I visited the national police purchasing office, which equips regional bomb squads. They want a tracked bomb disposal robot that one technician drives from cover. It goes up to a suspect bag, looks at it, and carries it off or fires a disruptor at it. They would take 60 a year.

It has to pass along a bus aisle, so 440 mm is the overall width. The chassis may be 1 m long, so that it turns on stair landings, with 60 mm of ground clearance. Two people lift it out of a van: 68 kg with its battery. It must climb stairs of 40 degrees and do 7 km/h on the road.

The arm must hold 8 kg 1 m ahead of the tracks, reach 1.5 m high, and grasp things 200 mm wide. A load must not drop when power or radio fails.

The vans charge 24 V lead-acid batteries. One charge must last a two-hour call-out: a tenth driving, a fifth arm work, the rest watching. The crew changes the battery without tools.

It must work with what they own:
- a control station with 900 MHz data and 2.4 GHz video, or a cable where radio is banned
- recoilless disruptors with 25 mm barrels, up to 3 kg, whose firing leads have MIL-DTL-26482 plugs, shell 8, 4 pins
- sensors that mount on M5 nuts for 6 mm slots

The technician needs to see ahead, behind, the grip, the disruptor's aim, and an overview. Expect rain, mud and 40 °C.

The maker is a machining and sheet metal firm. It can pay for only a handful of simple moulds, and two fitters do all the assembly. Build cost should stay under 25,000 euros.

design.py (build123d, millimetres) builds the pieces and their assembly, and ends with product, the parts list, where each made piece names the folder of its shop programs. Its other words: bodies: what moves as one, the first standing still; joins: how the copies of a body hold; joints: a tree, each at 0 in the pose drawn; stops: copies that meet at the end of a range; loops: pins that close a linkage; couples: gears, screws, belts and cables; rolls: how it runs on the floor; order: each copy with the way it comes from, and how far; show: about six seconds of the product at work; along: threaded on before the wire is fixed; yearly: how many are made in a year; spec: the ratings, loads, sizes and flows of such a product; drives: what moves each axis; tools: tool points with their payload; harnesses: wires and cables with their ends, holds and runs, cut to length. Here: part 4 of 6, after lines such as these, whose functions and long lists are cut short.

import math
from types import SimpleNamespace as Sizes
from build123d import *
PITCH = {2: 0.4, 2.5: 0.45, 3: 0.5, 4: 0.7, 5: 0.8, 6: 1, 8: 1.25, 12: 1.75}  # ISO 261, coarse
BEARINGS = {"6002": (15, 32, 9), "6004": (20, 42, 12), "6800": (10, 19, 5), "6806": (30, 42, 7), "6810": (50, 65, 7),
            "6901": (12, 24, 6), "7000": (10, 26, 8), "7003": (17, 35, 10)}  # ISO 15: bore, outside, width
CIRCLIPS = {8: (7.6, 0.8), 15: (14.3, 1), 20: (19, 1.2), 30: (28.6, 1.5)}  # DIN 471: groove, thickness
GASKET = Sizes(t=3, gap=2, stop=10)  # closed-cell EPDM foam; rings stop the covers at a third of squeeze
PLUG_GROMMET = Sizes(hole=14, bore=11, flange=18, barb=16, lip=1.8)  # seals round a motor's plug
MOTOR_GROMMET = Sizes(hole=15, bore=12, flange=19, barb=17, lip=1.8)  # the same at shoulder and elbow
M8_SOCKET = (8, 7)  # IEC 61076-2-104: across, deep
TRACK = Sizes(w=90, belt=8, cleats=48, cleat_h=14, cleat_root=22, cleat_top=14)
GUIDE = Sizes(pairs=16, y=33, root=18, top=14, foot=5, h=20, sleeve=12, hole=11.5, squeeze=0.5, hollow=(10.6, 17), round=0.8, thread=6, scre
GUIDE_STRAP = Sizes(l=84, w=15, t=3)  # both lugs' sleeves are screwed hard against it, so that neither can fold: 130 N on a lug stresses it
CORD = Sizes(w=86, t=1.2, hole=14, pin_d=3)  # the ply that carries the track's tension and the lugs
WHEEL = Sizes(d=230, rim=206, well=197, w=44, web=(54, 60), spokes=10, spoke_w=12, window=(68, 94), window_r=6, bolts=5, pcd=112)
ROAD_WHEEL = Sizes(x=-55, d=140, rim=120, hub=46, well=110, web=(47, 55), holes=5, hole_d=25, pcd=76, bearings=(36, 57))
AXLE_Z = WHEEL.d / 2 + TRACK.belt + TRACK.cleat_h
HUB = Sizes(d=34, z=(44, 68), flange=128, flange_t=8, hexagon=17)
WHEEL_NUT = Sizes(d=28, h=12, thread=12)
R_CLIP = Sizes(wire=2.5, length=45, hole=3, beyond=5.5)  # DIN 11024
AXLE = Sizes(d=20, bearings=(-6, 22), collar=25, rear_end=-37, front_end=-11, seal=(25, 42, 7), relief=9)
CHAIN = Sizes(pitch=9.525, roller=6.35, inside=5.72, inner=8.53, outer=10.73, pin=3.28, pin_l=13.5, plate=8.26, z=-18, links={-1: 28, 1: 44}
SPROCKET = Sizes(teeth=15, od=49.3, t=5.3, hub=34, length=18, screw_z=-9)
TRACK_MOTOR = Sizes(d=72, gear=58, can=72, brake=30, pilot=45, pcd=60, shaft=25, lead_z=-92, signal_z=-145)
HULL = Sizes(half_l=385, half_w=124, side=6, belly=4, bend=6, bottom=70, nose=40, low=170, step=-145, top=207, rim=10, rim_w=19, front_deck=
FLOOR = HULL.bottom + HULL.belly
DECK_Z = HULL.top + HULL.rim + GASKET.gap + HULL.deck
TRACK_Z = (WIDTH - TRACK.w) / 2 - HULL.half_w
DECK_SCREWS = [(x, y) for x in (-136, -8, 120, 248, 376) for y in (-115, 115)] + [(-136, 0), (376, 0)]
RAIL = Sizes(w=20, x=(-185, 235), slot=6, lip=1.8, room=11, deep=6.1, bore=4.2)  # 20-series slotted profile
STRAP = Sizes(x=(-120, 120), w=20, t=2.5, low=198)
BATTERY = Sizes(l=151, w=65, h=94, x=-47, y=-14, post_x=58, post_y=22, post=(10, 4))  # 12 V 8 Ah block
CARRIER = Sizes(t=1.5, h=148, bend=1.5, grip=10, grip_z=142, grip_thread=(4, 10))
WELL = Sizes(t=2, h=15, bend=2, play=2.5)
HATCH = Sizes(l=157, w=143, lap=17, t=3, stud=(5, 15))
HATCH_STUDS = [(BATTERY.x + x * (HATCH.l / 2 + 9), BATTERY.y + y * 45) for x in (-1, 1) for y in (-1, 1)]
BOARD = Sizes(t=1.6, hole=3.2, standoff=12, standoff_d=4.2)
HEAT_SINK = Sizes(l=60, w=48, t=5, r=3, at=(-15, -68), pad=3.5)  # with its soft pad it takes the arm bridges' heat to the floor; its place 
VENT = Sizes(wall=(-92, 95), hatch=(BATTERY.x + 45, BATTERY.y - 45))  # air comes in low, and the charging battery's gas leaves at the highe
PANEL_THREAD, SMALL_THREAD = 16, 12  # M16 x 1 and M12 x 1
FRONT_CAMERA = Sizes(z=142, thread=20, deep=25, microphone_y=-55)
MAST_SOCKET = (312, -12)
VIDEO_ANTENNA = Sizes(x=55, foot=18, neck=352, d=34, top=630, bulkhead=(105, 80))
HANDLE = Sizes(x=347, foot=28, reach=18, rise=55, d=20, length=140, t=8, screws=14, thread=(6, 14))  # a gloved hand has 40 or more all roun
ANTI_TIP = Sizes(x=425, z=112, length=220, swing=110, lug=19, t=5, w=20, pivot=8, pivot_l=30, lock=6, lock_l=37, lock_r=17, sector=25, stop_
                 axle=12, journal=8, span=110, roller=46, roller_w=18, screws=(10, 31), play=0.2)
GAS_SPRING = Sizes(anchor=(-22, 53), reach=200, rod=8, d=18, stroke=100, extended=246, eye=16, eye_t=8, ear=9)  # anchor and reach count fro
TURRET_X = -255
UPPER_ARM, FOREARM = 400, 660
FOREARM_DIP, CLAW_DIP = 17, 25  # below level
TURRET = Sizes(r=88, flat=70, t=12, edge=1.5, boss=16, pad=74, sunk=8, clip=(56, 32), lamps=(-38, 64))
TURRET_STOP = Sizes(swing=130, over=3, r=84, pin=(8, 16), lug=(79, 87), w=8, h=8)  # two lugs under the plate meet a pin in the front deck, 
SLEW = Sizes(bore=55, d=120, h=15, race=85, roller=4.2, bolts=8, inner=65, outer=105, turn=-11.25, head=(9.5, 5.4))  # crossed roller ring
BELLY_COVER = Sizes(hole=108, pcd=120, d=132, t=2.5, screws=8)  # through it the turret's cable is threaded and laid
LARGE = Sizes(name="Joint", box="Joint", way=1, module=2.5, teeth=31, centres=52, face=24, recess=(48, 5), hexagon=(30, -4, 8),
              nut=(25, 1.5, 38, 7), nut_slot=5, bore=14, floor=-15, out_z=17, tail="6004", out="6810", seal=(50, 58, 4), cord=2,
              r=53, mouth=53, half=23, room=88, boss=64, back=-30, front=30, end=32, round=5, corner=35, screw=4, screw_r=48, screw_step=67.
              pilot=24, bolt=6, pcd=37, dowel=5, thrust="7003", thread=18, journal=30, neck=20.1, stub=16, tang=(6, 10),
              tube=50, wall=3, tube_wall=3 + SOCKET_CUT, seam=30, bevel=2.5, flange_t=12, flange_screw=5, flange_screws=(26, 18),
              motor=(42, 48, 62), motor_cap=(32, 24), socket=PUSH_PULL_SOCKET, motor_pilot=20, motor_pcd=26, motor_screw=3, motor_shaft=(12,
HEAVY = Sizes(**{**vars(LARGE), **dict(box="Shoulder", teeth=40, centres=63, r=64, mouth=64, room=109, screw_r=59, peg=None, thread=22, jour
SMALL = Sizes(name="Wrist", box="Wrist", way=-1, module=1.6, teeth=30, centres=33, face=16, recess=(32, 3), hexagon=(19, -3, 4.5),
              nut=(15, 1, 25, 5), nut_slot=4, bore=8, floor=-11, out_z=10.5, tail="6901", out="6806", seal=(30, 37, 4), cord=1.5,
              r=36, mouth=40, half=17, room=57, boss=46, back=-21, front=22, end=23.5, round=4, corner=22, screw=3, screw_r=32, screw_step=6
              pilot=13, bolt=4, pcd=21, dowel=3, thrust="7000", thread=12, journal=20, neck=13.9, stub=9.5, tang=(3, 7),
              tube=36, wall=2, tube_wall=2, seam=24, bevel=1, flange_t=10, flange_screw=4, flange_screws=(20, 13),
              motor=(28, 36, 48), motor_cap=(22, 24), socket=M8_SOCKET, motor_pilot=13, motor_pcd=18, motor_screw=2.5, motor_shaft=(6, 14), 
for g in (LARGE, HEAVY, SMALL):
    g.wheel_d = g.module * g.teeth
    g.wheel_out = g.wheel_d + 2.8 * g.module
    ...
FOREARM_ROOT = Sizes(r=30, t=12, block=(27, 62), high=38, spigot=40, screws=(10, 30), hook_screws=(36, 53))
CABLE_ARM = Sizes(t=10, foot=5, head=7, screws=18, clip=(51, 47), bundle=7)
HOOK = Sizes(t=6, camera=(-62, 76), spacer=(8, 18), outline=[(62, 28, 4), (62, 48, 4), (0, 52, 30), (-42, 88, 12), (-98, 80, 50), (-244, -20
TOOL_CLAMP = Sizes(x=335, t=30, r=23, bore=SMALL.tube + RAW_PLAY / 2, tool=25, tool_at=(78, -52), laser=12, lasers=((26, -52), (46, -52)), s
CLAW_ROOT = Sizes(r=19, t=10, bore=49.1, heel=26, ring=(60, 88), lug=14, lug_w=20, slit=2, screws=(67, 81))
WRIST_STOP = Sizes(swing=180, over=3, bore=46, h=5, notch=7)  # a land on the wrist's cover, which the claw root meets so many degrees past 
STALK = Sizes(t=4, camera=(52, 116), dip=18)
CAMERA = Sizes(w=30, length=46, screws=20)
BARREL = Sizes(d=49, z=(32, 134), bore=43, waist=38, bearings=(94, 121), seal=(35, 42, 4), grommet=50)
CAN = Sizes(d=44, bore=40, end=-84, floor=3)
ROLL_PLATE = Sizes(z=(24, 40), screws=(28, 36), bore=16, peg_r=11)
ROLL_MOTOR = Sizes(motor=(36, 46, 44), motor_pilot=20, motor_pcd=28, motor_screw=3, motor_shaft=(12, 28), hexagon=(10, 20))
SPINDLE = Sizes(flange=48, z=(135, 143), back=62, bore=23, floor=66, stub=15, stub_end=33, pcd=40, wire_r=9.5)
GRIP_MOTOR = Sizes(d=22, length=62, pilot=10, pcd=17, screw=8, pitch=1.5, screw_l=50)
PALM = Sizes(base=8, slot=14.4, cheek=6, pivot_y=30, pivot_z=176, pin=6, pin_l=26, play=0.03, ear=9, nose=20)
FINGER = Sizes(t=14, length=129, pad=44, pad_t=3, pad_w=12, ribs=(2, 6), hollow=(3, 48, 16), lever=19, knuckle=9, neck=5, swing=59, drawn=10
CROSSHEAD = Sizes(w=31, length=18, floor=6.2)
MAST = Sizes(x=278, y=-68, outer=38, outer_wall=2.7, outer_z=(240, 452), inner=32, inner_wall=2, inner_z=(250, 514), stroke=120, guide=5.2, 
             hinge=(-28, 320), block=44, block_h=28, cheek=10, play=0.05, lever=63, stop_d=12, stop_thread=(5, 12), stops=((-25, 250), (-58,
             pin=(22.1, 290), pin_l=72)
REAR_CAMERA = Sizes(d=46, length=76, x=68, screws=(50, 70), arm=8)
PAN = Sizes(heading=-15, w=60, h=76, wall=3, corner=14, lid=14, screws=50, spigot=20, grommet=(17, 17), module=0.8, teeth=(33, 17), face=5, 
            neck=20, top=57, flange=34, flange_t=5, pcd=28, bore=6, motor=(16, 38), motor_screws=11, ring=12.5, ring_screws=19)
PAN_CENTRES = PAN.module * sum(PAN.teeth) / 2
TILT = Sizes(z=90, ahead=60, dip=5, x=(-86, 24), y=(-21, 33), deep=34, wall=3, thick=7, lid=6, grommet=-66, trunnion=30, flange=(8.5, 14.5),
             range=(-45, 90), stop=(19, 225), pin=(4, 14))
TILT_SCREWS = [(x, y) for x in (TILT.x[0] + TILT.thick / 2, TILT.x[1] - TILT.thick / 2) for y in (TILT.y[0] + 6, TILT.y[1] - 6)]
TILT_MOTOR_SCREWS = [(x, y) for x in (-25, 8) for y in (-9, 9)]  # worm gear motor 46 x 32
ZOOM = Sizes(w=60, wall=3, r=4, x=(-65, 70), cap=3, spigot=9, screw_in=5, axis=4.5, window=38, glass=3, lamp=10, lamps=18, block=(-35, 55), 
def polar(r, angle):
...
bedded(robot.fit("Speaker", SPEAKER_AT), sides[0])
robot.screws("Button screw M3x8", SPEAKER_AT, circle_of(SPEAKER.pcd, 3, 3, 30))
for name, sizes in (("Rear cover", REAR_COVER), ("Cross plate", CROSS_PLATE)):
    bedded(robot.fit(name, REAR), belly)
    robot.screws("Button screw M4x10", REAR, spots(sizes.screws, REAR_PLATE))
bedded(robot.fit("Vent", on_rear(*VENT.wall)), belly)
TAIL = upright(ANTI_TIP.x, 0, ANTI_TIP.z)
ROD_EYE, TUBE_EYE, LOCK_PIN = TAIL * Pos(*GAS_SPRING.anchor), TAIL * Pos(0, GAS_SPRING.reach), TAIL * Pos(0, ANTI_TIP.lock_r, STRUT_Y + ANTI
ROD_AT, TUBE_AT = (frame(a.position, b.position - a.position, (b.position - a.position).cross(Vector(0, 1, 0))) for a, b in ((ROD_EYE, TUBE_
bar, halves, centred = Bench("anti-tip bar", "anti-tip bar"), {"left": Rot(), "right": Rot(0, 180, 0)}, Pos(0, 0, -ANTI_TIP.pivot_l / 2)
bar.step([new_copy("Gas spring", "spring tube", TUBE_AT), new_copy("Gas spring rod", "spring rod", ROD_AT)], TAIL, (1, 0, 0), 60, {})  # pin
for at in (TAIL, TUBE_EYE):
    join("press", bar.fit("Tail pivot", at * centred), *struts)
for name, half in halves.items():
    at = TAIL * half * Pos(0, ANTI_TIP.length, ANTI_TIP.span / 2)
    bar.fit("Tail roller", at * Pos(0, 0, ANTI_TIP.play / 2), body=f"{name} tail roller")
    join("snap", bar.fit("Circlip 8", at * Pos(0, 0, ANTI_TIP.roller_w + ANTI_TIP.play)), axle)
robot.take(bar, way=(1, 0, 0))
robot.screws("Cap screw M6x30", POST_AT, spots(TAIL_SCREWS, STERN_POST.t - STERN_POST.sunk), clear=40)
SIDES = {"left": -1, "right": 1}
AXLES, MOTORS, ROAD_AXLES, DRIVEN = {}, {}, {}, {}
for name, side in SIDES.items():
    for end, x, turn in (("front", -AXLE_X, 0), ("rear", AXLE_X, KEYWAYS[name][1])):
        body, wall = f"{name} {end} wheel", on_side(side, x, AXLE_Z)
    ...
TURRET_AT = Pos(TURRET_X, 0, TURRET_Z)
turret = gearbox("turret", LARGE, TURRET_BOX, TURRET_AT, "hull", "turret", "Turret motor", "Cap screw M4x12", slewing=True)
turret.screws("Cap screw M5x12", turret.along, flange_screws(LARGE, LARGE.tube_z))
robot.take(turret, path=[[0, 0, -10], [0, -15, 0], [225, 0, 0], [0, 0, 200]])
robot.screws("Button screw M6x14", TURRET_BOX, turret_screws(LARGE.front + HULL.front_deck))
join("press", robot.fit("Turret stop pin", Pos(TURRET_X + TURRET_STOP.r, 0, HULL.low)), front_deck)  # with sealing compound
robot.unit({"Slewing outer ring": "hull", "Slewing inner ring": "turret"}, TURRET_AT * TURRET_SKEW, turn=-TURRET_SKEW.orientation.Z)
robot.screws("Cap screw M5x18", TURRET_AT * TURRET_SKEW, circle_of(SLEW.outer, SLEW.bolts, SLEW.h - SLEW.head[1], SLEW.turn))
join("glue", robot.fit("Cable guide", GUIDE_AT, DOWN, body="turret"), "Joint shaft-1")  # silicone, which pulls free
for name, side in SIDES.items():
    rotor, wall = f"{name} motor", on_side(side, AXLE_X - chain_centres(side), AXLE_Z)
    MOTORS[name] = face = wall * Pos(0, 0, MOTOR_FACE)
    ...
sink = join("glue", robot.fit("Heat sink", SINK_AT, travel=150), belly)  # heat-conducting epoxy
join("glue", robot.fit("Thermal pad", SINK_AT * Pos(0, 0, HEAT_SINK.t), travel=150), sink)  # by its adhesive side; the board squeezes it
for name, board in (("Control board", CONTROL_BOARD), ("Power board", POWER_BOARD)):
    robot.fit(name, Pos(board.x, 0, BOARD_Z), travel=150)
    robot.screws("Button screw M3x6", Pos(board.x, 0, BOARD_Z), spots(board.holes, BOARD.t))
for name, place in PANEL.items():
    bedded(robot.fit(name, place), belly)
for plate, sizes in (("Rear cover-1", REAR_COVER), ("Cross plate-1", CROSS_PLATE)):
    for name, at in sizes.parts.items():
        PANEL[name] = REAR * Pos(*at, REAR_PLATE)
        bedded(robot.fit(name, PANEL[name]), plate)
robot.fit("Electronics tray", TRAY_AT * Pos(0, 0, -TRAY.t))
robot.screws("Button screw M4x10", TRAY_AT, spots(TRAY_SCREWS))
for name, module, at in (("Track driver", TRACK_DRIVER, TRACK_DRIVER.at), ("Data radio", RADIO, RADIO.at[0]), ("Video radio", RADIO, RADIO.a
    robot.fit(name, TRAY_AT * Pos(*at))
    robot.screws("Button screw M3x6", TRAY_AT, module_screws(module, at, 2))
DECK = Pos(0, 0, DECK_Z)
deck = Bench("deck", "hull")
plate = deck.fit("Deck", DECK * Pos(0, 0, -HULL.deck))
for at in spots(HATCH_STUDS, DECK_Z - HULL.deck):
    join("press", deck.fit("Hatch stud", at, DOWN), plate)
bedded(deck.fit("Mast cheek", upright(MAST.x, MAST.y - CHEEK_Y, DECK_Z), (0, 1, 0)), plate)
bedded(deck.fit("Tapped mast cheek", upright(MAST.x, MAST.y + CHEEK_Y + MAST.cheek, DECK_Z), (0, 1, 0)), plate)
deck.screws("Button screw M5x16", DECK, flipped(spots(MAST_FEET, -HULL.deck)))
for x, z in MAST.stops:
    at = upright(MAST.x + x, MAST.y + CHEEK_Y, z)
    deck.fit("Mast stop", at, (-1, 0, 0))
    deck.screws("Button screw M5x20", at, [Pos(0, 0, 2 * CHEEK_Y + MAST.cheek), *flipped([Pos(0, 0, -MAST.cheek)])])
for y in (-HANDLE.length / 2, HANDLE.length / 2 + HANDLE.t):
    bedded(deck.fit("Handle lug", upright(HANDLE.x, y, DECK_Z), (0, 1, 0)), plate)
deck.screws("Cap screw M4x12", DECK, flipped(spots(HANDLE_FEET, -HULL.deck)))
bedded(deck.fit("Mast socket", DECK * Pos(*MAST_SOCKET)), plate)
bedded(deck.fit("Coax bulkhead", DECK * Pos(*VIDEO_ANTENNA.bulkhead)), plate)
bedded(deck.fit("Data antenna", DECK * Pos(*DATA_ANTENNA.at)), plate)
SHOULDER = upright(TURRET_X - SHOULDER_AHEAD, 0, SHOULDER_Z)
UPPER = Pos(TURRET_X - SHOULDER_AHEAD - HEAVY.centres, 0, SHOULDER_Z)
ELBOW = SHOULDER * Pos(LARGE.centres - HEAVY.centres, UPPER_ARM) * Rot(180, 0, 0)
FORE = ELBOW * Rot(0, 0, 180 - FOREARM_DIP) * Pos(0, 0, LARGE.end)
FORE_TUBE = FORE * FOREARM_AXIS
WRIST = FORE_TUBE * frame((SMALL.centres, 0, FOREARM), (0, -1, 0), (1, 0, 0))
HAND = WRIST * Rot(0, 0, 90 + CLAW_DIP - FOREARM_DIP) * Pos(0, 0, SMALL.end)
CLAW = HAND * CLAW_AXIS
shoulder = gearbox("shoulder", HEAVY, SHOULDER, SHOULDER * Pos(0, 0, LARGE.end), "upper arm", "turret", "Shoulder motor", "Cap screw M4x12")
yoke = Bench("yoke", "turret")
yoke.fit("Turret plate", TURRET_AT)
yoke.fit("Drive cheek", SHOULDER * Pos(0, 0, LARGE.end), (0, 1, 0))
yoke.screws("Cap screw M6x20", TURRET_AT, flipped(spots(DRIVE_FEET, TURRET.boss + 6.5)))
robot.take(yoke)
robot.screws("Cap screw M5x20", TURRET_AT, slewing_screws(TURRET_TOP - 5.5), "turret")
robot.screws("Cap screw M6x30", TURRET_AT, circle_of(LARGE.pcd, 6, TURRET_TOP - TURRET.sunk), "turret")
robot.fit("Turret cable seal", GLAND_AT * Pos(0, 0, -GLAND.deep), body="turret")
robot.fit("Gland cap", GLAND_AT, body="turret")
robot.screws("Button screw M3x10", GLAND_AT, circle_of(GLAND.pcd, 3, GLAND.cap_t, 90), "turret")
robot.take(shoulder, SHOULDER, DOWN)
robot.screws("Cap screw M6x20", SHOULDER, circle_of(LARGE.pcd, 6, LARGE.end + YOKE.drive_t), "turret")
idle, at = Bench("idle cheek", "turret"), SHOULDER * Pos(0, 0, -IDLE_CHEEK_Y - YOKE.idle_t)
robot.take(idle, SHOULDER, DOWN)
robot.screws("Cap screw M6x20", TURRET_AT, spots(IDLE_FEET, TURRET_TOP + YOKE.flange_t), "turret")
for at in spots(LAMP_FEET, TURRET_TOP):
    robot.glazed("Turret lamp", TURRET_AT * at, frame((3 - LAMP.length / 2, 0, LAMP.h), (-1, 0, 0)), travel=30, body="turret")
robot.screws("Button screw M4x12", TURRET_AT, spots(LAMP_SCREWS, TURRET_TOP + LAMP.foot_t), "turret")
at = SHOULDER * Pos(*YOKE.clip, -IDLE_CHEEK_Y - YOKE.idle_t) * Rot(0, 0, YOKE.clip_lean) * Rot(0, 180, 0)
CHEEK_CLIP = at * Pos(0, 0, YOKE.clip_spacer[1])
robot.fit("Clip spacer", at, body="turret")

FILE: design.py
robot.fit("Turret cable clip", CHEEK_CLIP, body="turret")
robot.screws("Cap screw M4x25", CHEEK_CLIP, [Pos(0, 0, 2.4)], "turret")
TURRET_CLIP = TURRET_AT * Pos(*TURRET.clip, TURRET_TOP)
robot.fit("Turret cable clip", TURRET_CLIP, body="turret")
robot.screws("Button screw M4x10", TURRET_CLIP, [Pos(0, 0, 2.4)], "turret")

upper = Bench("upper arm", "upper arm")
tube = upper.fit("Upper arm tube", UPPER)
elbow = gearbox("elbow", LARGE, ELBOW, FORE, "upper arm", "forearm", "Elbow motor", "Cap screw M4x12")
for box, g in ((shoulder, HEAVY), (elbow, LARGE)):
    join("weld", upper.fit("Upper arm flange", box.along * Pos(0, 0, g.tube_z), DOWN), tube)
upper.several("Upper arm grommet", UPPER, [Pos(0, 0, at.position.Z) for at in MOTOR_PLUGS], way=(1, 0, 0))
for group, box, g in ((upper, shoulder, HEAVY), (elbow, elbow, LARGE)):
    robot.take(group, travel=160)
    for at in flange_screws(g, g.tube_z + g.flange_t):
        robot.screws("Cap screw M5x25", box.along, [at], "upper arm")
ELBOW_FLANGE = elbow.along * Pos(0, 0, LARGE.tube_z)
robot.fit("Cable arm", ELBOW_FLANGE, (1, 0, 0), body="upper arm")
robot.screws("Button screw M3x10", ELBOW_FLANGE, cable_arm_screws(CABLE_ARM.foot), "upper arm")

wrist = gearbox("wrist", SMALL, WRIST, HAND, "forearm", "hand", "Wrist motor", "Cap screw M3x8")
fore = Bench("forearm", "forearm")
tube = fore.fit("Forearm tube", FORE_TUBE)
join("weld", fore.fit("Forearm flange", wrist.along * Pos(0, 0, SMALL.tube_z), DOWN), tube)
TOOL = FORE_TUBE * frame((0, 0, TOOL_CLAMP.x + TOOL_CLAMP.t / 2), (0, 0, -1), (0, 1, 0))
join("clamp", fore.fit("Tool clamp", TOOL, travel=330), tube)
fore.screws("Set screw M5x8", TOOL, [TOOL_KEY])
fore.screws("Cap screw M5x20", TOOL, [TOOL_CLAMP_SCREW])
fore.several("Aiming laser", TOOL, spots(TOOL_CLAMP.lasers, -5), way=DOWN)
fore.fit("Arm tool socket", TOOL * Pos(*TOOL_CLAMP.socket_at, -5), DOWN)
fore.screws("Set screw M3x5", TOOL, LASER_SCREWS)
fore.screws("Cap screw M6x25", TOOL, [TOOL_SCREW])
join("glue", fore.fit("Forearm root", FORE, (-1, 0, 0)), tube)  # epoxy fills the play round the screwed spigot
fore.screws("Button screw M5x10", FORE_TUBE, root_screws(SMALL.tube))
fore.fit("Forearm grommet", FORE_TUBE * Pos(0, 0, FOREARM - SMALL.socket_z), (1, 0, 0))
fore.take(wrist, FORE_TUBE, travel=130)
for at in flange_screws(SMALL, SMALL.tube_z + SMALL.flange_t):
    fore.screws("Cap screw M4x20", wrist.along, [at])
HOOK_AT = FORE * Pos(0, 0, FOREARM_ROOT.high)
fore.fit("Elbow hook", HOOK_AT)
fore.screws("Button screw M5x16", HOOK_AT, spots(HOOK_SCREWS, HOOK.t))
AIM_CAMERA = HOOK_AT * Pos(*HOOK.camera, HOOK.t + HOOK.spacer[1]) * Rot(180, 0, 0)  # outboard, where it sees the tool's aim and both laser dots past forearm and wrist
ARM_LENS = frame((CAMERA.length / 2 + 6, 0, -CAMERA.w / 2), (1, 0, 0))
fore.several("Camera spacer", AIM_CAMERA, camera_screws(0), way=DOWN)
fore.glazed("Arm camera", AIM_CAMERA, ARM_LENS, DOWN)
fore.screws("Cap screw M3x30", AIM_CAMERA, camera_screws(HOOK.t + HOOK.spacer[1]))

# Claw
CROSSHEAD_AT = CLAW * Pos(0, 0, PALM.pivot_z + knuckle(FINGER.drawn)[1])
head, palm_floor = Bench("claw head", "claw"), SPINDLE.z[1] + PALM.base
palm = head.fit("Palm", CLAW)
grip_by = head.unit({"Grip motor": "claw", "Grip lead screw": "grip screw"}, CLAW * Pos(0, 0, SPINDLE.z[1]), DOWN)
head.screws("Cap screw M3x12", CLAW, circle_of(GRIP_MOTOR.pcd, 2, palm_floor, 90))
spindle = head.fit("Claw spindle", CLAW, DOWN, 80)
head.screws("Cap screw M4x16", CLAW, circle_of(SPINDLE.pcd, 4, palm_floor))
head.fit("Crosshead", CROSSHEAD_AT, body="crosshead")
join("press", head.fit("Grip stop pin", CLAW * GRIP_STOP * Pos(0, 0, -PALM.pin_l / 2)), palm)
FINGERS = {}
for name, pivot in zip(("left finger", "right finger"), FINGER_PIVOTS):
    FINGERS[name] = at = CLAW * pivot * Rot(0, 0, -FINGER.drawn)
    padded = Bench(name, name)
    finger = padded.fit("Finger", at)
    for pad in ("Finger pad", "Finger liner"):
        join("glue", padded.fit(pad, at), finger)
    head.take(padded, at, (*polar(1, FINGER.drawn), 0), 60)
    join("press", head.fit("Finger pin", at * Pos(0, 0, -PALM.pin_l / 2), body=name), finger)

claw = Bench("claw", "hand")
barrel = claw.fit("Claw barrel", CLAW)
for z, way in zip(BARREL.bearings, (DOWN, UP)):
    join("press", claw.bearing("6806", "claw", "hand", CLAW * Pos(0, 0, z), way, 80)[1], barrel)
join("press", claw.fit("Claw seal", CLAW * Pos(0, 0, BARREL.z[1] - BARREL.seal[2])), barrel)
claw.take(head, CLAW, travel=120)
join("snap", claw.fit("Circlip 30", CLAW * Pos(0, 0, BARREL.bearings[0] - CIRCLIPS[30][1]), DOWN, 80, body="claw"), spindle)
join("glue", claw.unit({"Claw slip ring": "hand", "Claw slip ring rotor": "claw"}, CLAW, DOWN)[1], spindle)
join("clamp", claw.fit("Claw root", HAND, (-1, 0, 0), 80), barrel)
claw.fit("Grommet", CLAW * radial(BARREL.d, BARREL.grommet, (270,))[0])
roll = Bench("roll motor", "hand")
roll_by = roll.unit({"Roll motor": "hand", "Roll motor shaft": "claw"}, CLAW * Pos(0, 0, ROLL_PLATE.z[0]))
roll.fit("Roll plate", CLAW)

roll.screws("Cap screw M3x12", CLAW, circle_of(ROLL_MOTOR.motor_pcd, 4, ROLL_PLATE.z[0] + MOTOR_GRIP, 45))
claw.take(roll, CLAW, DOWN)
claw.fit("Motor can", CLAW, DOWN, 120)
claw.screws("Button screw M3x8", CLAW, radial(BARREL.d, ROLL_PLATE.screws[1]) + radial(CAN.d, ROLL_PLATE.screws[0]))
claw.fit("Plug grommet", CLAW * Pos(0, 0, CAN.end) * Rot(180, 0, 0))
STALK_AT = HAND * Pos(0, 0, RING_R + CLAW_ROOT.lug_w / 2)
claw.fit("Camera stalk", STALK_AT)
claw.screws("Cap screw M4x25", STALK_AT, spots(RING_SCREWS, STALK.t))
claw.glazed("Arm camera", STALK_AT * CLAW_CAMERA, ARM_LENS, DOWN)
claw.screws("Button screw M3x10", STALK_AT * CLAW_CAMERA, camera_screws(STALK.t))
fore.take(claw, HAND)
fore.screws("Cap screw M4x16", HAND, circle_of(SMALL.pcd, 6, CLAW_ROOT.t), "hand")
robot.take(fore, FORE)
robot.screws("Cap screw M6x20", FORE, circle_of(LARGE.pcd, 6, FOREARM_ROOT.t), "forearm")
robot.fit("Elbow cable clip", ELBOW_FLANGE * ELBOW_CLIP, body="upper arm")
robot.screws("Button screw M4x10", ELBOW_FLANGE * ELBOW_CLIP, [Pos(0, 0, 2.4)], "upper arm")

# The hull is closed
at = Pos(TURRET_X, 0, HULL.bottom)
bedded(robot.fit("Belly cover", at, DOWN), belly)
robot.screws("Countersunk screw M3x6", at, belly_screws(-BELLY_COVER.t))
join("glue", robot.fit("Deck gasket", Pos(0, 0, HULL.top + HULL.rim)), "Deck rim-1")  # both gaskets are self-adhesive
for at in spots(DECK_SCREWS, HULL.top + HULL.rim):
    robot.fit("Gasket stop", at)
robot.take(deck)
robot.screws("Countersunk screw M4x10", DECK, spots(DECK_SCREWS))
pack, PACK = Bench("battery pack", "hull"), Pos(BATTERY.x, BATTERY.y, FLOOR + WELL.t)
carrier = join("rests", pack.fit("Battery carrier", PACK), "Battery well-1")
BLOCKS = [PACK * Pos(0, side * BATTERY.w / 2, CARRIER.t) * Rot(0, 0, 180) for side in (-1, 1)]
for at in BLOCKS:
    join("glue", pack.fit("Battery", at, travel=160), carrier)  # foam tape
FUSE_AT = PACK * Pos(0, 0, CARRIER.t + BATTERY.h)
join("glue", pack.fit("Pack fuse", FUSE_AT), "Battery-1", "Battery-2")  # foam tape
at = PACK * upright(0, CARRIER_HALF - CARRIER.t, CARRIER.grip_z)
pack.fit("Carrier handle", at, (0, 1, 0))
pack.screws("Button screw M4x10", at, [Pos(0, 0, 2 * CARRIER_HALF - CARRIER.t), *flipped([Pos(0, 0, -CARRIER.t)])])
robot.take(pack, travel=160)
join("glue", robot.fit("Hatch gasket", DECK), "Deck-1")
for at in spots(HATCH_STUDS, DECK_Z):
    robot.fit("Gasket stop", at)
hatch = robot.fit("Hatch", DECK * Pos(0, 0, GASKET.gap))
bedded(robot.fit("Vent", DECK * Pos(*VENT.hatch, GASKET.gap + HATCH.t)), hatch)
for at in spots(HATCH_STUDS, DECK_Z + GASKET.gap + HATCH.t):
    robot.fit("Hatch nut", at)
at = upright(HANDLE.x + HANDLE.reach, HANDLE.length / 2, DECK_Z + HANDLE.rise)
robot.fit("Handle bar", at, (0, 1, 0))
robot.screws("Cap screw M6x20", at, [Pos(0, 0, HANDLE.length + HANDLE.t), *flipped([Pos(0, 0, -HANDLE.t)])])
RAIL_Y = HULL.half_w - RAIL.w / 2
for side in SIDES.values():
    robot.fit("Rail", frame((RAIL.x[0], side * RAIL_Y, DECK_Z + RAIL.w / 2), (1, 0, 0), (0, side, 0)), (1, 0, 0))
    for x in STRAP.x:
        slot, foot = on_side(side, x, DECK_Z + RAIL.w / 2), on_side(side, x, STRAP.low)
        robot.fit("Slot nut", slot * Pos(0, 0, -RAIL.lip), (-side, 0, 0), RAIL.x[1] - x + 10)
        bedded(robot.fit("Rail strap", foot), sides[side > 0])
        robot.screws("Button screw M5x8", ORIGIN, [place * Pos(0, 0, STRAP.t) for place in (slot, foot)])
VIDEO_AT = Pos(VIDEO_ANTENNA.x, RAIL_Y, DECK_Z + RAIL.w)
robot.fit("Slot nut", VIDEO_AT * Pos(0, 0, -RAIL.lip), (1, 0, 0), RAIL.x[1])
robot.fit("Video antenna", VIDEO_AT)

# Camera head
MAST_AT = Pos(MAST.x, MAST.y)
PAN_AT = MAST_AT * Pos(0, 0, MAST.inner_z[1] + PAN.h)
HEAD_AT = PAN_AT * Rot(0, 0, PAN.heading)
TILT_AT = HEAD_AT * frame((-TILT.ahead, -TILT.deep / 2, TILT.z), (0, -1, 0), (-1, 0, 0))
TRUNNION = TILT_AT * Rot(0, 0, TILT.dip)
ZOOM_AT = TRUNNION * Pos(0, 0, TILT.flange[1] + ZOOM.w / 2) * Rot(180, 0, 0)
ZOOM_FRONT, ZOOM_BACK = (ZOOM_AT * frame((x, 0, 0), (way, 0, 0), (0, 0, -way)) for x, way in zip(ZOOM.x[::-1], (1, -1)))

camera = Bench("zoom camera", "camera")
camera.fit("Camera case", ZOOM_AT)
camera.fit("Trunnion", TRUNNION, DOWN)
camera.screws("Cap screw M3x6", TRUNNION, flipped(circle_of(TILT.pcd, 3, TILT.flange[0] + 3, 60)))
tilt_stop, = camera.screws("Cap screw M3x6", ZOOM_AT, [Pos(*polar(*TILT.stop), ZOOM.w / 2)])
camera.fit("Zoom block", ZOOM_AT, (1, 0, 0), 120)
camera.fit("Sun hood", ZOOM_AT, (0, 1, 0))
HEAD_CLIP = ZOOM_AT * hood_screws(HOOD_HALF)[0]
camera.fit("Head cable clip", HEAD_CLIP)
camera.screws("Button screw M4x12", ZOOM_AT, [hood_screws(HOOD_HALF + 2.4)[0], hood_screws(HOOD_HALF)[1]])
cap = Bench("camera front", "camera")
front = cap.fit("Camera front", ZOOM_FRONT)
join("glue", cap.fit("Camera window", ZOOM_FRONT * Pos(0, ZOOM.axis)), front)
for at in spots(HEAD_LAMPS, ZOOM.cap - 8):
    join("glue", cap.fit("Head lamp", ZOOM_FRONT * at), front)
camera.take(cap, ZOOM_FRONT)
cap, CAMERA_SOCKET = Bench("camera back", "camera"), ZOOM_BACK * Pos(0, 0, ZOOM.cap)
cap.fit("Camera back", ZOOM_BACK)
cap.fit("Camera socket", CAMERA_SOCKET)
camera.take(cap, ZOOM_BACK)
camera.screws("Button screw M3x8", ZOOM_AT, CAP_SCREWS)

tilt = Bench("tilt drive", "pan head")
lid = tilt.fit("Tilt lid", TILT_AT)
join("press", tilt.bearing("6800", "camera", "pan head", TILT_AT * Pos(0, 0, TILT.lid - BEARINGS["6800"][2]))[1], lid)
tilt_pins = [join("press", tilt.fit("Tilt stop pin", TILT_AT * at), lid) for at in spots(TILT_PINS)]
tilt_by = [tilt.fit("Tilt motor", TILT_AT, DOWN), new_copy("Tilt motor shaft", "camera", TRUNNION)]
tilt.steps[-1]["put"] = tilt_by
tilt.screws("Button screw M3x10", TILT_AT, spots(TILT_MOTOR_SCREWS, TILT.lid))

pan, PAN_PLATE = Bench("pan and tilt unit", "pan head"), PAN_AT * PAN_DRIVE * Pos(0, 0, PAN.plate_z)
pan.fit("Tilt case", TILT_AT)
tilt_grommet = pan.fit("Grommet", TILT_AT * TILT_GROMMET)
spindle = pan.fit("Pan spindle", HEAD_AT, DOWN)
pan.screws("Cap screw M3x12", HEAD_AT, flipped(circle_of(PAN.pcd, 4, PAN.top - PAN.flange_t, 45)))
top = Bench("pan lid", "upper mast")
lid = top.fit("Pan lid", PAN_AT)
for z, way in ((0, DOWN), (PAN.lid - BEARINGS["6901"][2], UP)):
    join("press", top.bearing("6901", "pan head", "upper mast", PAN_AT * Pos(0, 0, z), way)[1], lid)
for at in flipped(circle_of(2 * PAN.posts, 2, 0, 90)):
    top.fit("Pan standoff", PAN_AT * PAN_DRIVE * at)
pan.take(top, way=DOWN)
pan.fit("Pan gear", PAN_AT * PAN_DRIVE, DOWN)
pan.screws("Set screw M3x5", PAN_AT * PAN_DRIVE, [PAN_GEAR_SCREW[0] * Pos(0, 0, 1)])
works, PINION = Bench("pan drive", "upper mast"), PAN_AT * PAN_DRIVE * Pos(PAN_CENTRES, 0)
works.fit("Pan motor plate", PAN_PLATE)
join("glue", works.unit({"Pan slip ring": "upper mast", "Pan slip ring rotor": "pan head"}, PAN_PLATE, DOWN)[1], spindle)  # a bead of silicone, which pulls free
works.screws("Cap screw M2x5", PAN_PLATE, flipped(circle_of(PAN.ring_screws, 2, -2, 90)))
pan_by = works.unit({"Pan motor": "upper mast", "Pan motor shaft": "pan pinion"}, PAN_PLATE * Pos(PAN_CENTRES, 0), DOWN)
works.screws("Cap screw M2x5", PAN_PLATE, pan_motor_screws(PAN.plate_t))
works.fit("Pan pinion", PINION, body="pan pinion")
works.screws("Set screw M2.5x4", PINION, [PAN_PINION_SCREW[0] * Pos(0, 0, -0.5)], "pan pinion")
pan.take(works, way=DOWN)
pan.screws("Button screw M3x6", PAN_PLATE, flipped(circle_of(2 * PAN.posts, 2, 0, 90)), "upper mast")
pan.take(tilt, TILT_AT)
pan.screws("Cap screw M3x12", TILT_AT, spots(TILT_SCREWS, TILT.lid))
pan.take(camera, TILT_AT)
pan.screws("Set screw M3x5", TRUNNION, [TRUNNION_SCREW[0] * Pos(0, 0, -7.5)], "camera")

# Mast
mast, COLLAR = Bench("mast", "mast"), MAST_AT * Pos(0, 0, MAST.collar_z)
tube = mast.fit("Outer mast", MAST_AT)
join("glue", mast.fit("Mast hinge", MAST_AT * Pos(0, 0, MAST.hinge[1]), DOWN, 110), tube)  # epoxy
join("glue", mast.fit("Mast collar", COLLAR), tube)
REAR_CAMERA_AT = COLLAR * frame((REAR_CAMERA.x, -(REAR_CAMERA.arm + REAR_CAMERA.d) / 2 - 2, 0), (1, 0, 0), (0, 1, 0))
mast.glazed("Rear camera", REAR_CAMERA_AT, Pos(0, 0, REAR_CAMERA.length / 2 - 4), (-1, 0, 0))
mast.screws("Cap screw M4x16", COLLAR, rear_camera_screws())
mast.fit("Inner mast", COLLAR, travel=220, body="upper mast")
guide_screw, = mast.screws("Cap screw M5x16", COLLAR, radial(MAST.collar, 0, (180,)))
mast_clamp, = mast.screws("Thumb screw M5x12", COLLAR, radial(MAST.inner + 24, 0, (270,)))
mast.fit("Pan box", PAN_AT, body="upper mast")
mast.screws("Button screw M4x10", PAN_AT, radial(MAST.inner, -PAN.h - PAN.spigot / 2, (0, 180)), "upper mast")
pan_grommet = mast.fit("Grommet", PAN_AT * Pos(*PAN.grommet, -PAN.h) * Rot(180, 0, 0), travel=20, body="upper mast")
mast.take(pan)
mast.screws("Cap screw M3x16", PAN_AT, spots(PAN_SCREWS, PAN.lid - 4), "upper mast", clear=10)
robot.take(mast, travel=120)
MAST_HINGE = upright(MAST.x + MAST.hinge[0], MAST.y, MAST.hinge[1])
robot.fit("Clamping lever", MAST_HINGE * Pos(0, 0, CHEEK_Y + MAST.cheek) * Rot(0, 0, 20), travel=80)
MAST_PIN = upright(MAST.x + MAST.pin[0], MAST.y - CHEEK_Y - MAST.cheek, MAST.pin[1])
robot.fit("Mast pin", MAST_PIN, travel=80, body="mast pin")
robot.fit("Mast plug", DECK * Pos(*MAST_SOCKET), travel=140)

# Each endless track is laid round its three wheels and slides on together with them, while the front axle is slack
for name, side in SIDES.items():
    tyres, number = {}, 1 + (side > 0)
    middle, belt = on_side(side, 0, AXLE_Z) * Pos(0, 0, TRACK_Z), Bench(f"{name} track", "hull")
    cord = belt.fit("Track cord", middle)
    track = join("overmould", belt.fit("Track", middle, in_place="poured"), cord)  # pressed and cured round its cord
    for end in ("rear", "front"):
        body = f"{name} {end} wheel"
        at, wheel = AXLES[body], Bench(body, body)
        tyres[end] = join("glue", *[wheel.fit("Wheel", at), wheel.fit("Tyre", on_side(side, at.position.X, AXLE_Z) * Pos(0, 0, TRACK_Z))][::-1])
        wheel.fit("Wheel hub", at, DOWN)
        wheel.screws("Button screw M6x12", at, circle_of(WHEEL.pcd, WHEEL.bolts, WHEEL.web[1]))
        belt.take(wheel, at)
    body, at = f"{name} road wheel", ROAD_AXLES[name]
    wheel = Bench(body, body)
    core = wheel.fit("Road wheel", at)
    tyres["road"] = join("glue", wheel.fit("Road tyre", at * Pos(0, 0, TRACK_Z)), core)
    for z, way in zip(ROAD_WHEEL.bearings, (DOWN, UP)):
        join("press", wheel.bearing("6002", "hull", body, at * Pos(0, 0, z), way)[1], core)
    belt.take(wheel, at)
    for lug in belt.several("Guide lug", middle, guide_places(out=0), way=DOWN, travel=12):
        join("press", lug, track)  # the rubber grips the sleeve, so that it can't fret and no grit reaches the cord
    belt.several("Guide strap", middle, guide_places([0], TRACK.belt - GUIDE.squeeze), travel=20)
    belt.screws("Track screw M6x16", middle, guide_places(out=TRACK.belt - GUIDE.squeeze + GUIDE_STRAP.t))
    robot.take(belt, middle, travel=120)
    join("snap", robot.fit("Circlip 15", at * Pos(0, 0, ROAD_WHEEL.bearings[1] + BEARINGS["6002"][2])), f"Road axle-{number}")
    joint(body, "hull", body, Pos(at.position), (0, -1, 0))
    for end in ("rear", "front"):
        body = f"{name} {end} wheel"
        robot.fit("Wheel nut", AXLES[body] * Pos(0, 0, HUB.z[1]), body=body)
        join("snap", robot.fit("Wheel clip", AXLES[body] * Pos(0, 0, R_CLIP_Z) * Rot(0, 0, 90), (-1, 0, 0), R_CLIP.length, body), f"{end.title()} axle-{number}")
    COUPLES += [{"follows": f"{name} {end} wheel", "drive": f"{name} track", "between": [tyres[end], tyres["rear"]], "belt": track} for end in ("front", "road")]

# ---------------------------------------------------------------- axes: a positive pitch raises the arm or the camera

# The controller ends the ranges of turret, shoulder, elbow and wrist by their angle sensors, and keeps the arm off hull and mast.
# It always reckons with the rated 8 kg in the claw: from the same absolute angles it ends the claw's reach 1 m ahead of the tracks,
# and keeps the claw within 850 of the centre line, and so the mass centre within 165,
# of the tyres' 197. On a slope the hull's tilt sensor narrows both, and it stops all outward moves as soon as the hull lifts by 2 degrees.
# The elbow lifts 20 kg within 470 at its rated torque, and further out for single lifts; a flight of 45 degree stairs takes half of the tracks' peak.
# Grip and tilt run against stops, at their drivers' current limits.
GRIP = [round(knuckle(opened)[1] - knuckle(FINGER.drawn)[1], 2) for opened in (0, FINGER.swing)]
joint("turret", "hull", "turret", TURRET_AT, range=[-TURRET_STOP.swing, TURRET_STOP.swing])
joint("shoulder", "turret", "upper arm", SHOULDER, DOWN, range=[-108, 92])
joint("elbow", "upper arm", "forearm", ELBOW, range=[-63, 207])
joint("wrist", "forearm", "hand", WRIST, DOWN, range=[CLAW_DIP - FOREARM_DIP + way * WRIST_STOP.swing / 2 for way in (-1, 1)])
joint("claw roll", "hand", "claw", CLAW)
joint("grip", "claw", "crosshead", CROSSHEAD_AT, kind="slide", range=GRIP)
joint("grip screw", "claw", "grip screw", CLAW)
for name, at in FINGERS.items():
    joint(name, "claw", name, at, DOWN)
joint("mast fold", "hull", "mast", MAST_HINGE, range=[0, MAST.fold], holds_by=["Mast cheek-1", "Mast hinge-1"], after={"mast pin": MAST.pin_l + 3, "pan": 180 - PAN.heading})  # the head parks facing aft, and so lies uppermost
joint("mast pin", "hull", "mast pin", MAST_PIN, kind="slide", range=[0, MAST.pin_l + 3], comes_out=True)
joint("mast slide", "mast", "upper mast", COLLAR, kind="slide", range=[0, MAST.stroke], holds_by=[mast_clamp, "Inner mast-1"])
joint("pan", "upper mast", "pan head", PAN_AT)
joint("pan pinion", "upper mast", "pan pinion", PINION)
joint("tilt", "pan head", "camera", TILT_AT, DOWN, range=[TILT.dip + end for end in TILT.range])
joint("anti-tip bar", "hull", "anti-tip bar", TAIL, DOWN, range=[0, ANTI_TIP.swing], holds_by=["Lock pin-1", "Tail bracket-1"], after={"lock pin": ANTI_TIP.lock_l + 3})
joint("spring rod", "hull", "spring rod", ROD_EYE, DOWN)
joint("gas spring", "spring rod", "spring tube", ROD_AT, kind="slide", range=[0, round(GAS_SPRING.extended - (TUBE_EYE.position - ROD_EYE.position).length, 1)])
joint("lock pin", "anti-tip bar", "lock pin", LOCK_PIN, kind="slide", range=[0, ANTI_TIP.lock_l + 3], comes_out=True)
for name in SIDES:
    joint(f"{name} tail roller", "anti-tip bar", f"{name} tail roller", TAIL * Pos(0, ANTI_TIP.length))

# Torques: the gearmotor's, times the wheel's teeth, times 0.42 for the worm. At these the throated wheels' flanks bear under 400 MPa, of the 520 that CuSn12Ni takes.
# The peaks are those at the bridges' current limits, and lie under the wheels' ratings
worm_drive("turret", turret, 1, 60, 120, 15)
worm_drive("shoulder", shoulder, 1, 185, 230, 10, brake=True)
worm_drive("elbow", elbow, 1, 110, 180, 14, brake=True)
worm_drive("wrist", wrist, -1, 30, 60, 20)
COUPLES += [{"follows": "grip screw", "drive": "grip", "ratio": -360 / GRIP_MOTOR.pitch, "between": ["Grip lead screw-1", "Crosshead-1"]},
            {"follows": "pan pinion", "drive": "pan", "ratio": -PAN.teeth[0] / PAN.teeth[1], "between": ["Pan pinion-1", "Pan gear-1"]}]
DRIVES += [{"joint": "claw roll", "by": roll_by, "rated": 10, "peak": 15, "speed": 60},
           {"joint": "grip", "by": grip_by, "rated": 1500, "peak": 2000, "speed": 4},
           {"joint": "pan", "by": pan_by, "rated": 1, "peak": 1.5, "speed": 45},
           {"joint": "tilt", "by": tilt_by, "rated": 1, "peak": 2, "speed": 48}]


# ---------------------------------------------------------------- parts list

def made(material, finish, *names):
    return {name: {"folder": name.lower().replace(" ", "_"), "material": material, "finish": finish} for name in names}


def thread(d, place, depth, pitch=None, male=False):
    return {"male": male, "d": d, "pitch": pitch or PITCH[d], "from": spot(place), "to": spot(place, 0, 0, -depth)}


def tapped(d, places, depth):
    return [thread(d, place, depth) for place in places]


def sold(title, material, finish, grams, threads=None, **words):
    return {"bought": title, "material": material, "finish": finish, "grams": grams, **({"threads": threads} if threads else {}), **words}


def pair(name, part, title, grams, threads=None, finish="black anodised", material="steel"):
    """A bought unit and its second part: a shaft, a rotor or a lens."""
    return {name: sold(title, material, finish, grams[0], threads),
            f"{name} {part}": sold(title, *(("glass", "clear") if part == "lens" else ("steel", "steel")), grams[1])}


def geared(name, g, rating, grams, end="tang"):
    return pair(name, "shaft", f"planetary gear motor {g.motor[0]} mm with {end} shaft, 24 V, {rating}", grams, tapped(g.motor_screw, circle_of(g.motor_pcd, 4, 0, 45), 7), "steel")


def panel_thread(d=PANEL_THREAD, pitch=1, deep=SOCKET_DEEP):
    return [thread(d, ORIGIN, deep, pitch, True)]


BLACK, POWDER = "black anodised", "black powder coat"
STANDARDS = {"Cap": "ISO4762", "Button": "ISO7380", "Countersunk": "ISO10642", "Set": "ISO4026"}
PIECES = {
    **made("aluminium 5052-H32", POWDER, "Belly", "Left side", "Right side", "Front deck", "Bulkhead", "Stern post", "Deck rim", "Battery well", "Tension block", "Deck", "Hatch", "Rear cover", "Cross plate"),
    **made("aluminium 5052-H32", BLACK, "Battery carrier", "Electronics tray", "Rail strap", "Sun hood", "Pan motor plate", "Gasket stop", "Heat sink"),
    **made("aluminium 6063-T6", "clear anodised aluminium", "Rail"),
    **made("aluminium 6061-T6", BLACK, "Handle lug", "Handle bar", "Carrier handle", "Tail bracket", "Tail strut", "Guide strap", "Wheel", "Road wheel", "Wheel hub", "Axle housing", "Motor mount",
           "Joint housing", "Joint cover", "Joint motor plug", "Wrist housing", "Wrist cover", "Wrist motor plug", "Turret plate", "Drive cheek", "Idle cheek",
           "Shoulder housing", "Shoulder cover", "Turret cover", "Gland cap", "Belly cover", "Cable arm", "Upper arm flange", "Forearm flange",
           "Upper arm tube", "Forearm tube", "Forearm root", "Elbow hook", "Tool clamp", "Claw root", "Camera stalk", "Claw barrel", "Motor can", "Roll plate",
           "Mast cheek", "Tapped mast cheek", "Mast stop", "Mast hinge", "Outer mast", "Inner mast", "Mast collar", "Pan box", "Pan lid", "Pan spindle",
           "Tilt case", "Tilt lid", "Trunnion", "Camera case", "Camera front", "Camera back"),
    **made("aluminium 7075-T6", BLACK, "Palm", "Finger", "Claw spindle"),
    **made("alloy steel 42CrMo4", "nickel", "Rear axle", "Front axle", "Road axle", "Joint shaft", "Wrist shaft"),
    **made("alloy steel 42CrMo4", "steel", "Joint worm", "Shoulder worm", "Wrist worm"),
    **made("structural steel S355", "zinc steel", "Nut plate"),
    **made("stainless steel 303", "stainless steel", "Wheel nut", "Tail axle", "Tail stop", "Pan pinion"),
    **made("phosphor bronze", "bronze", "Crosshead"),
    **made("brass C360", "brass", "Pan gear"),
    **made("acetal (POM)", "black plastic", "Cheek bush", "Guide lug"),
    **made("PA12", "black plastic", "Cable guide"),
    **made("acetal (POM)", "grey plastic", "Tail roller"),
    **made("rubber NR", "black rubber", "Track", "Tyre", "Road tyre"),
    **made("rubber EPDM", "black rubber", "Finger pad", "Finger liner"),
    **made("foam", "black rubber", "Deck gasket", "Hatch gasket"),
    **made("FR4", "green plastic", "Control board", "Power board"),

    **{name: {"bought": f"{STANDARDS[name.split()[0]]} {name.split()[-1]}"} for name in PLACES if name.split()[0] in STANDARDS},
    **{f"Bearing {size} {ring} ring": {"bought": f"BEARING {size}"} for size in ("6002", "6004", "6800", "6901") for ring in ("inner", "outer")},
    **{f"Bearing {size} {ring} ring": sold("{} ball bearing {}, {} x {} x {}".format(kind, size, *BEARINGS[size]), "bearing steel", "steel", share * grams)
       for size, kind, grams in (("6806", "thin section", 26), ("6810", "thin section", 52), ("7000", "angular contact", 20), ("7003", "angular contact", 40))
       for ring, share in (("inner", 0.375), ("outer", 0.625))},
    **{name: sold("radial shaft seal {} x {} x {}, NBR".format(*size), "rubber NBR", "black rubber", grams)
       for name, size, grams in (("Joint seal", LARGE.seal, 5), ("Wrist seal", SMALL.seal, 3), ("Axle seal", AXLE.seal, 12), ("Claw seal", BARREL.seal, 3))},
    **{f"Circlip {d}": sold(f"shaft circlip DIN 471 {d} x {t}, groove {root} x {t + 0.1:g}", "spring steel", "blackened steel", grams, flexible=t <= 0.8)
       for (d, (root, t)), grams in zip(CIRCLIPS.items(), (0.24, 0.72, 1.3, 3.2))},
    **{f"{g.box} worm wheel": sold(f"throated worm wheel DIN 3975, module {g.module}, {g.teeth} teeth, centres {g.centres}, CuSn12Ni, hexagon bore {g.hexagon[0]}, {rating} N m at slow speed", "phosphor bronze", "bronze", grams)
       for g, rating, grams in ((HEAVY, 260, 1470), (LARGE, 200, 790), (SMALL, 62, 196))},
    **{f"Slewing {ring} ring": sold("bolted crossed roller bearing 55 x 120 x 15, sealed, static 29.5 kN", "bearing steel", "steel", grams, threads)
       for ring, grams, threads in (("outer", 570, None), ("inner", 400, tapped(5, circle_of(SLEW.inner, SLEW.bolts, SLEW.h), SLEW.h)))},
    **{f"Shim {size}": sold(f"laminated bearing shim {BEARINGS[size][1] - 5} x {BEARINGS[size][1]} x 0.5, steel", "steel", "steel", grams) for size, grams in (("6004", 1.1), ("7003", 0.9), ("6901", 0.6), ("7000", 0.7))},
    "Shoulder O-ring": {"bought": "ORING 105x2"}, "Joint O-ring": {"bought": "ORING 84x2"}, "Wrist O-ring": {"bought": "ORING 54x1.5"},
    "Dowel 5": sold("hardened dowel pin 5 m6 x 16, steel, ISO 8734", "hardened steel, 60 HRC", "ground steel", 2.5),
    "Dowel 3": sold("hardened dowel pin 3 m6 x 10, steel, ISO 8734", "hardened steel, 60 HRC", "ground steel", 0.55),
    "Turret stop pin": sold("hardened dowel pin {} m6 x {}, stainless C1, ISO 8734".format(*TURRET_STOP.pin), "stainless steel 420", "stainless steel", 6.2),
    "Finger pin": {"bought": "ISO2338 6x26"}, "Grip stop pin": {"bought": "ISO2338 6x26"}, "Tilt stop pin": {"bought": "ISO2338 4x14"}, "Tail pivot": {"bought": "ISO2338 8x30"},
    "Hatch stud": {"bought": "STUD M5x15"}, "Hatch nut": {"bought": "DIN466 M5", "finish": "blackened steel"},
    "Board standoff": sold("blind press-in standoff M3 x 12, barrel 4.2, steel", "zinc steel", "zinc steel", 1.1, tapped(3, [Pos(0, 0, BOARD.standoff)], 5)),
    "Thermal pad": sold(f"soft insulating thermal pad {HEAT_SINK.l} x {HEAT_SINK.w} x {HEAT_SINK.pad}, silicone, 6 W/mK, adhesive on one side", "rubber silicone", "grey rubber", 31),
    "Wheel clip": sold("R-clip 2.5 mm, for 9 to 13 mm pin, DIN11024, stainless A2", "stainless spring steel 301", "stainless steel", 4.1, flexible=True),
    "Track cord": sold(f"endless aramid cord ply {CORD.w} x {CORD.t}, 1968 round, rubber coated, punched, 21 kN", "fabric", "black rubber", 230),
    "Track screw M6x16": sold("flanged button head screw ISO 7380-2 M6 x 16, stainless A2", "stainless steel 304", "stainless steel", 5.2, [thread(GUIDE.thread, ORIGIN, GUIDE.screw, male=True)]),
    "Turret cable seal": sold("slit cable gland sealing ring 16 x 9 x 8, EPDM", "rubber EPDM", "black rubber", 1.4),
    "Pack fuse": sold("in-line MIDI fuse holder with leads and cap, 32 V, fuse 80 A", "PA6", "black plastic", 40),
    **{f"{g.name} lock nut": sold(f"slotted lock nut DIN 981 M{g.nut[0]} x {g.nut[1]}, self-locking", "steel", "steel", grams, [thread(g.nut[0], Pos(0, 0, g.nut[3]), g.nut[3], g.nut[1])])
       for g, grams in ((LARGE, 28), (SMALL, 10))},
    "Thumb screw M5x12": sold("knurled thumb screw M5 x 12, with collar, head 20 x 11.5", "stainless steel 303", "blackened steel", 16, [thread(5, ORIGIN, 12, male=True)]),
    "Slot nut": sold("slide-in slot nut M5 for a 6 mm slot", "steel", "zinc steel", 3, tapped(5, [ORIGIN], 3.7)),
    "Pan standoff": sold("hexagon standoff M3 x 20, male-female, brass", "brass", "brass", 4, [thread(3, ORIGIN, 6, male=True), thread(3, Pos(0, 0, 20), 8)]),
    "Key": sold("parallel key DIN 6885 A 6 x 6 x 16", "steel C45", "steel", 4),
    "Grommet": sold("rubber grommet for an 8 mm hole, 8 x 4, 3 mm panel", "rubber", "black rubber", 0.6),
    **{name: sold(f"rubber grommet for a {g.hole} mm hole, {g.hole} x {g.bore}, {wall} mm panel", "rubber", "black rubber", 0.7)
       for name, g, wall in (("Plug grommet", PLUG_GROMMET, CAN.floor), ("Upper arm grommet", MOTOR_GROMMET, LARGE.tube_wall), ("Forearm grommet", PLUG_GROMMET, SMALL.wall))},
    "Camera spacer": sold("spacer sleeve 8 x 3.2 x 18, aluminium", "aluminium", BLACK, 2),
    "Vent": sold("screw-in membrane vent M12 x 1, IP67", "PA6", "black plastic", 2, panel_thread(SMALL_THREAD, 1, VENT_DEEP)),
    "Turret cable clip": sold("nylon P-clip 9 mm, M4", "PA6", "black plastic", 1),
    "Elbow cable clip": sold("nylon P-clip 7 mm, M4", "PA6", "black plastic", 0.9),
    "Clip spacer": sold("spacer sleeve 8 x 4.2 x 15, aluminium", "aluminium", BLACK, 1.5),
    "Head cable clip": sold("nylon P-clip 3 mm, M4", "PA6", "black plastic", 0.6),
    "Tie mount": sold("self-adhesive cable tie mount 19 x 19", "PA6", "black plastic", 0.8),
    "Clamping lever": sold("adjustable clamping lever M8 x 63, lever 63 mm", "zinc", "black paint", 95, [thread(8, ORIGIN, MAST.lever, male=True)]),
    **pair("Gas spring", "rod", "gas spring 8 / 18 with eyes, stroke 100, 246 extended, 700 N, oil damped in compression to 1500 N", (105, 55), finish="stainless steel"),
    "Eye spacer": sold("spacer sleeve 14 x 8.2 x 5, nylon", "PA6", "black plastic", 0.6),
    "Lock pin": sold("ball lock pin 6 x 30, round handle, stainless, 16 kN double shear", "stainless steel 304", "stainless steel", 15),
    "Mast pin": sold("ball lock pin 6 x 65, round handle, stainless, 16 kN double shear", "stainless steel 304", "stainless steel", 23),
    "Sprocket": sold("sprocket 06B-1, 15 teeth, short hub, bore 20, keyway 6", "steel C45", "steel", 105, tapped(5, radial(SPROCKET.hub, SPROCKET.screw_z, (0,)), 4.2)),
    **{f"{name.title()} chain": sold(f"roller chain 06B-1, simplex, {CHAIN.links[side]} pitches", "steel", "grey steel", 4 * CHAIN.links[side]) for name, side in SIDES.items()},
    **pair("Track motor", "shaft", "planetary gear motor 72 mm, 24 V, 500 W, 20 to 1, 175 rpm, 24 N m, with spring-applied brake and encoder", (3700, 110), tapped(5, circle_of(TRACK_MOTOR.pcd, 4, 0, 45), 10)),
    **geared("Turret motor", LARGE, "50 W, 2.8 A, 78 rpm, 4.7 N m", (640, 22)),
    **geared("Shoulder motor", LARGE, "100 W, 5.7 A, 67 rpm, 11 N m, with spring-applied brake and sealed push-pull socket", (850, 22)),
    **geared("Elbow motor", LARGE, "80 W, 4.8 A, 72 rpm, 8.5 N m, with spring-applied brake and sealed push-pull socket", (810, 22)),
    **geared("Wrist motor", SMALL, "30 W, 1.8 A, 100 rpm, 2.4 N m, with M8 socket", (265, 5)),
    **geared("Roll motor", ROLL_MOTOR, "30 W, 10 rpm, 10 N m, with M8 socket", (420, 31), "hexagon"),
    "Grip motor": sold("planetary gear motor 22 mm with lead screw 8 x 1.5 and thrust bearing, 24 V, 25 W, 160 rpm, 1 N m", "steel", "steel", 135, tapped(3, circle_of(GRIP_MOTOR.pcd, 2, 0, 90), 7)),
    "Grip lead screw": sold("planetary gear motor 22 mm with lead screw 8 x 1.5 and thrust bearing, 24 V, 25 W, 160 rpm, 1 N m", "steel", "steel", 20,
                            [thread(GRIP_MOTOR.screw, Pos(0, 0, GRIP_MOTOR.screw_l), 45, GRIP_MOTOR.pitch, True)]),
    **pair("Pan motor", "shaft", "planetary gear motor 16 mm, 24 V, 3 W, 15 rpm, 0.55 N m", (42, 1), tapped(2, circle_of(PAN.motor_screws, 2, 0, 90), 5), "steel"),
    **pair("Tilt motor", "shaft", "worm gear motor with leads, 24 V 10 rpm, 1 N m, 46 x 32, shaft 6 mm", (155, 8), tapped(3, spots(TILT_MOTOR_SCREWS), 5), "zinc steel"),
    **pair("Joint angle sensor", "rotor", "hollow-shaft absolute magnetic encoder 44 x 9, bore 20, 3.3 V, analogue output, IP67", (28, 12), material="aluminium"),
    **pair("Wrist angle sensor", "rotor", "hollow-shaft absolute magnetic encoder 30 x 7, bore 12, 3.3 V, analogue output, IP67", (11, 5), material="aluminium"),
    **pair("Claw slip ring", "rotor", "through-bore slip ring 15 x 32, 2 ways, 24 V, 5 A", (22, 10), finish="black plastic", material="PA6"),
    **pair("Pan slip ring", "rotor", "capsule slip ring 12.5 mm with flange, 8 ways, 24 V, 1.5 A", (6, 2), finish="black plastic", material="PA6"),
    **pair("Arm camera", "lens", "sealed colour camera with LED ring, 12 V, 2 W, IP67", (70, 2), tapped(3, camera_screws(0), 7), material="aluminium"),
    **pair("Front camera", "lens", "panel driving camera M20 with infrared light, 12 V, 2 W, IP67", (50, 2), panel_thread(FRONT_CAMERA.thread, 1.5), material="aluminium"),
    **pair("Rear camera", "lens", "bullet driving camera with infrared light, 12 V, 2 W, IP67", (170, 2),
           tapped(4, [frame((REAR_CAMERA.d / 2 + 2, 0, x - REAR_CAMERA.x), (1, 0, 0)) for x in REAR_CAMERA.screws], 9), material="aluminium"),
    **pair("Turret lamp", "lens", "sealed LED lamp 12 V 3 W with foot and lead", (40, 2), material="aluminium"),
    "Zoom block": sold("colour block camera, 30 x optical zoom, 12 V, 3 W", "aluminium", "grey steel", 230, tapped(4, hood_screws(ZOOM.w / 2 - ZOOM.wall), 8)),
    "Camera window": sold("toughened glass disc 38 x 3", "glass", "clear", 9),
    "Head lamp": sold("potted LED lamp 6 V 1 W, 9.9 x 8", "PC", "clear", 2),
    "Aiming laser": sold("green laser module 12 x 40, 5 V, 1 mW", "brass", BLACK, 18),
    "Power switch": sold("sealed latching push switch 16 mm with leads, 36 V, 5 A", "stainless steel 304", "stainless steel", 20, panel_thread()),
    "Stop button": sold("sealed emergency stop button 16 mm with leads, twist release, 1 NC, 36 V, 3 A", "PA6", "red plastic", 20, panel_thread()),
    "Arming key": sold("sealed key switch 16 mm with solder lugs, 1 NO, key removable, 36 V, 3 A", "stainless steel 304", "stainless steel", 25, panel_thread()),
    "Arm tool socket": sold("bayonet barrel socket MIL-DTL-26482 8-4 with lead, 12 x 49, 4 pins, 600 V, 7.5 A, IP67", "aluminium", "nickel", 14),
    "Camera socket": sold("panel socket M8, 6 pins, 30 V, 1.5 A, IP67", "brass", "nickel", 4, panel_thread(M8_SOCKET[0], 1, VENT_DEEP)),
    "Charge socket": sold("panel socket M12 power with leads, 2 pins, 63 V, 12 A, IP67", "brass", "nickel", 20, panel_thread()),
    "Tether socket": sold("panel socket M12 with solder cups, 8 pins, 30 V, 2 A, IP67", "brass", "nickel", 20, panel_thread()),
    "Tool socket": sold("bayonet panel socket MIL-DTL-26482 8-4 with solder cups, 4 pins, 600 V, 7.5 A, IP67", "aluminium", "nickel", 12, panel_thread()),
    "Mast socket": sold("panel socket M12 with a JST PHD header at its back, 12 pins, 30 V, 1.5 A, IP67", "brass", "nickel", 20, panel_thread() + [thread(12, Pos(0, 0, SOCKET_H), 7, 1)]),
    "Mast plug": sold("cable plug M12, 12 pins, 30 V, 1.5 A, IP67", "brass", "black plastic", 20, [thread(12, Pos(0, 0, SOCKET_H), 6, 1, True)]),
    "Microphone": sold("sealed panel electret microphone M12, 5 V", "brass", BLACK, 10, panel_thread(SMALL_THREAD)),
    "Speaker": sold("waterproof speaker 40 mm with flange, 8 ohm, 1 W", "ABS", "dark grey plastic", 35),
    "Coax bulkhead": sold("sealed SMA bulkhead adapter M12", "brass", "nickel", 14, panel_thread(SMALL_THREAD)),
    "Data antenna": sold("sheathed whip antenna 900 MHz, SMA bulkhead foot M12", "PA6", "black plastic", 110, panel_thread(SMALL_THREAD)),
    "Video antenna": sold("collinear antenna 2.4 GHz with spring foot, M5 stud and coax lead", "PA6", "black plastic", 260, [thread(5, ORIGIN, 5.5, male=True)]),
    "Track driver": sold("dual dc motor controller 24 V, 2 x 40 A, 60 A peak, with brake outputs and encoder inputs", "aluminium", "aluminium", 190),
    "Data radio": sold("data radio modem 900 MHz with audio, 12 V, 3 W", "aluminium", "aluminium", 60),
    "Video radio": sold("video transmitter 2.4 GHz with audio, 12 V, 5 W", "aluminium", "aluminium", 60),
    "Battery": sold("high-rate sealed lead-acid battery 12 V 8 Ah, 151 x 65 x 94, M5 terminals, 130 A for 5 s", "ABS", "dark grey plastic", 2600),
}

# Threads that the machines cut where both pieces are made, or where the pitch is not the coarse one
for g in (LARGE, SMALL):
    PIECES[f"{g.name} shaft"]["threads"] = [thread(g.nut[0], Pos(0, 0, g.hub_z), g.hub_z - g.floor, g.nut[1], True)]
for name in ("Rear axle", "Front axle"):
    PIECES[name]["threads"] = [thread(WHEEL_NUT.thread, Pos(0, 0, AXLE_THREAD[1]), AXLE_THREAD[1] - AXLE_THREAD[0], male=True)]
PIECES["Wheel nut"]["threads"] = tapped(WHEEL_NUT.thread, [Pos(0, 0, WHEEL_NUT.h)], WHEEL_NUT.h)
PIECES["Crosshead"]["threads"] = [thread(GRIP_MOTOR.screw, Pos(0, 0, CROSSHEAD.length / 2), CROSSHEAD.length, GRIP_MOTOR.pitch)]
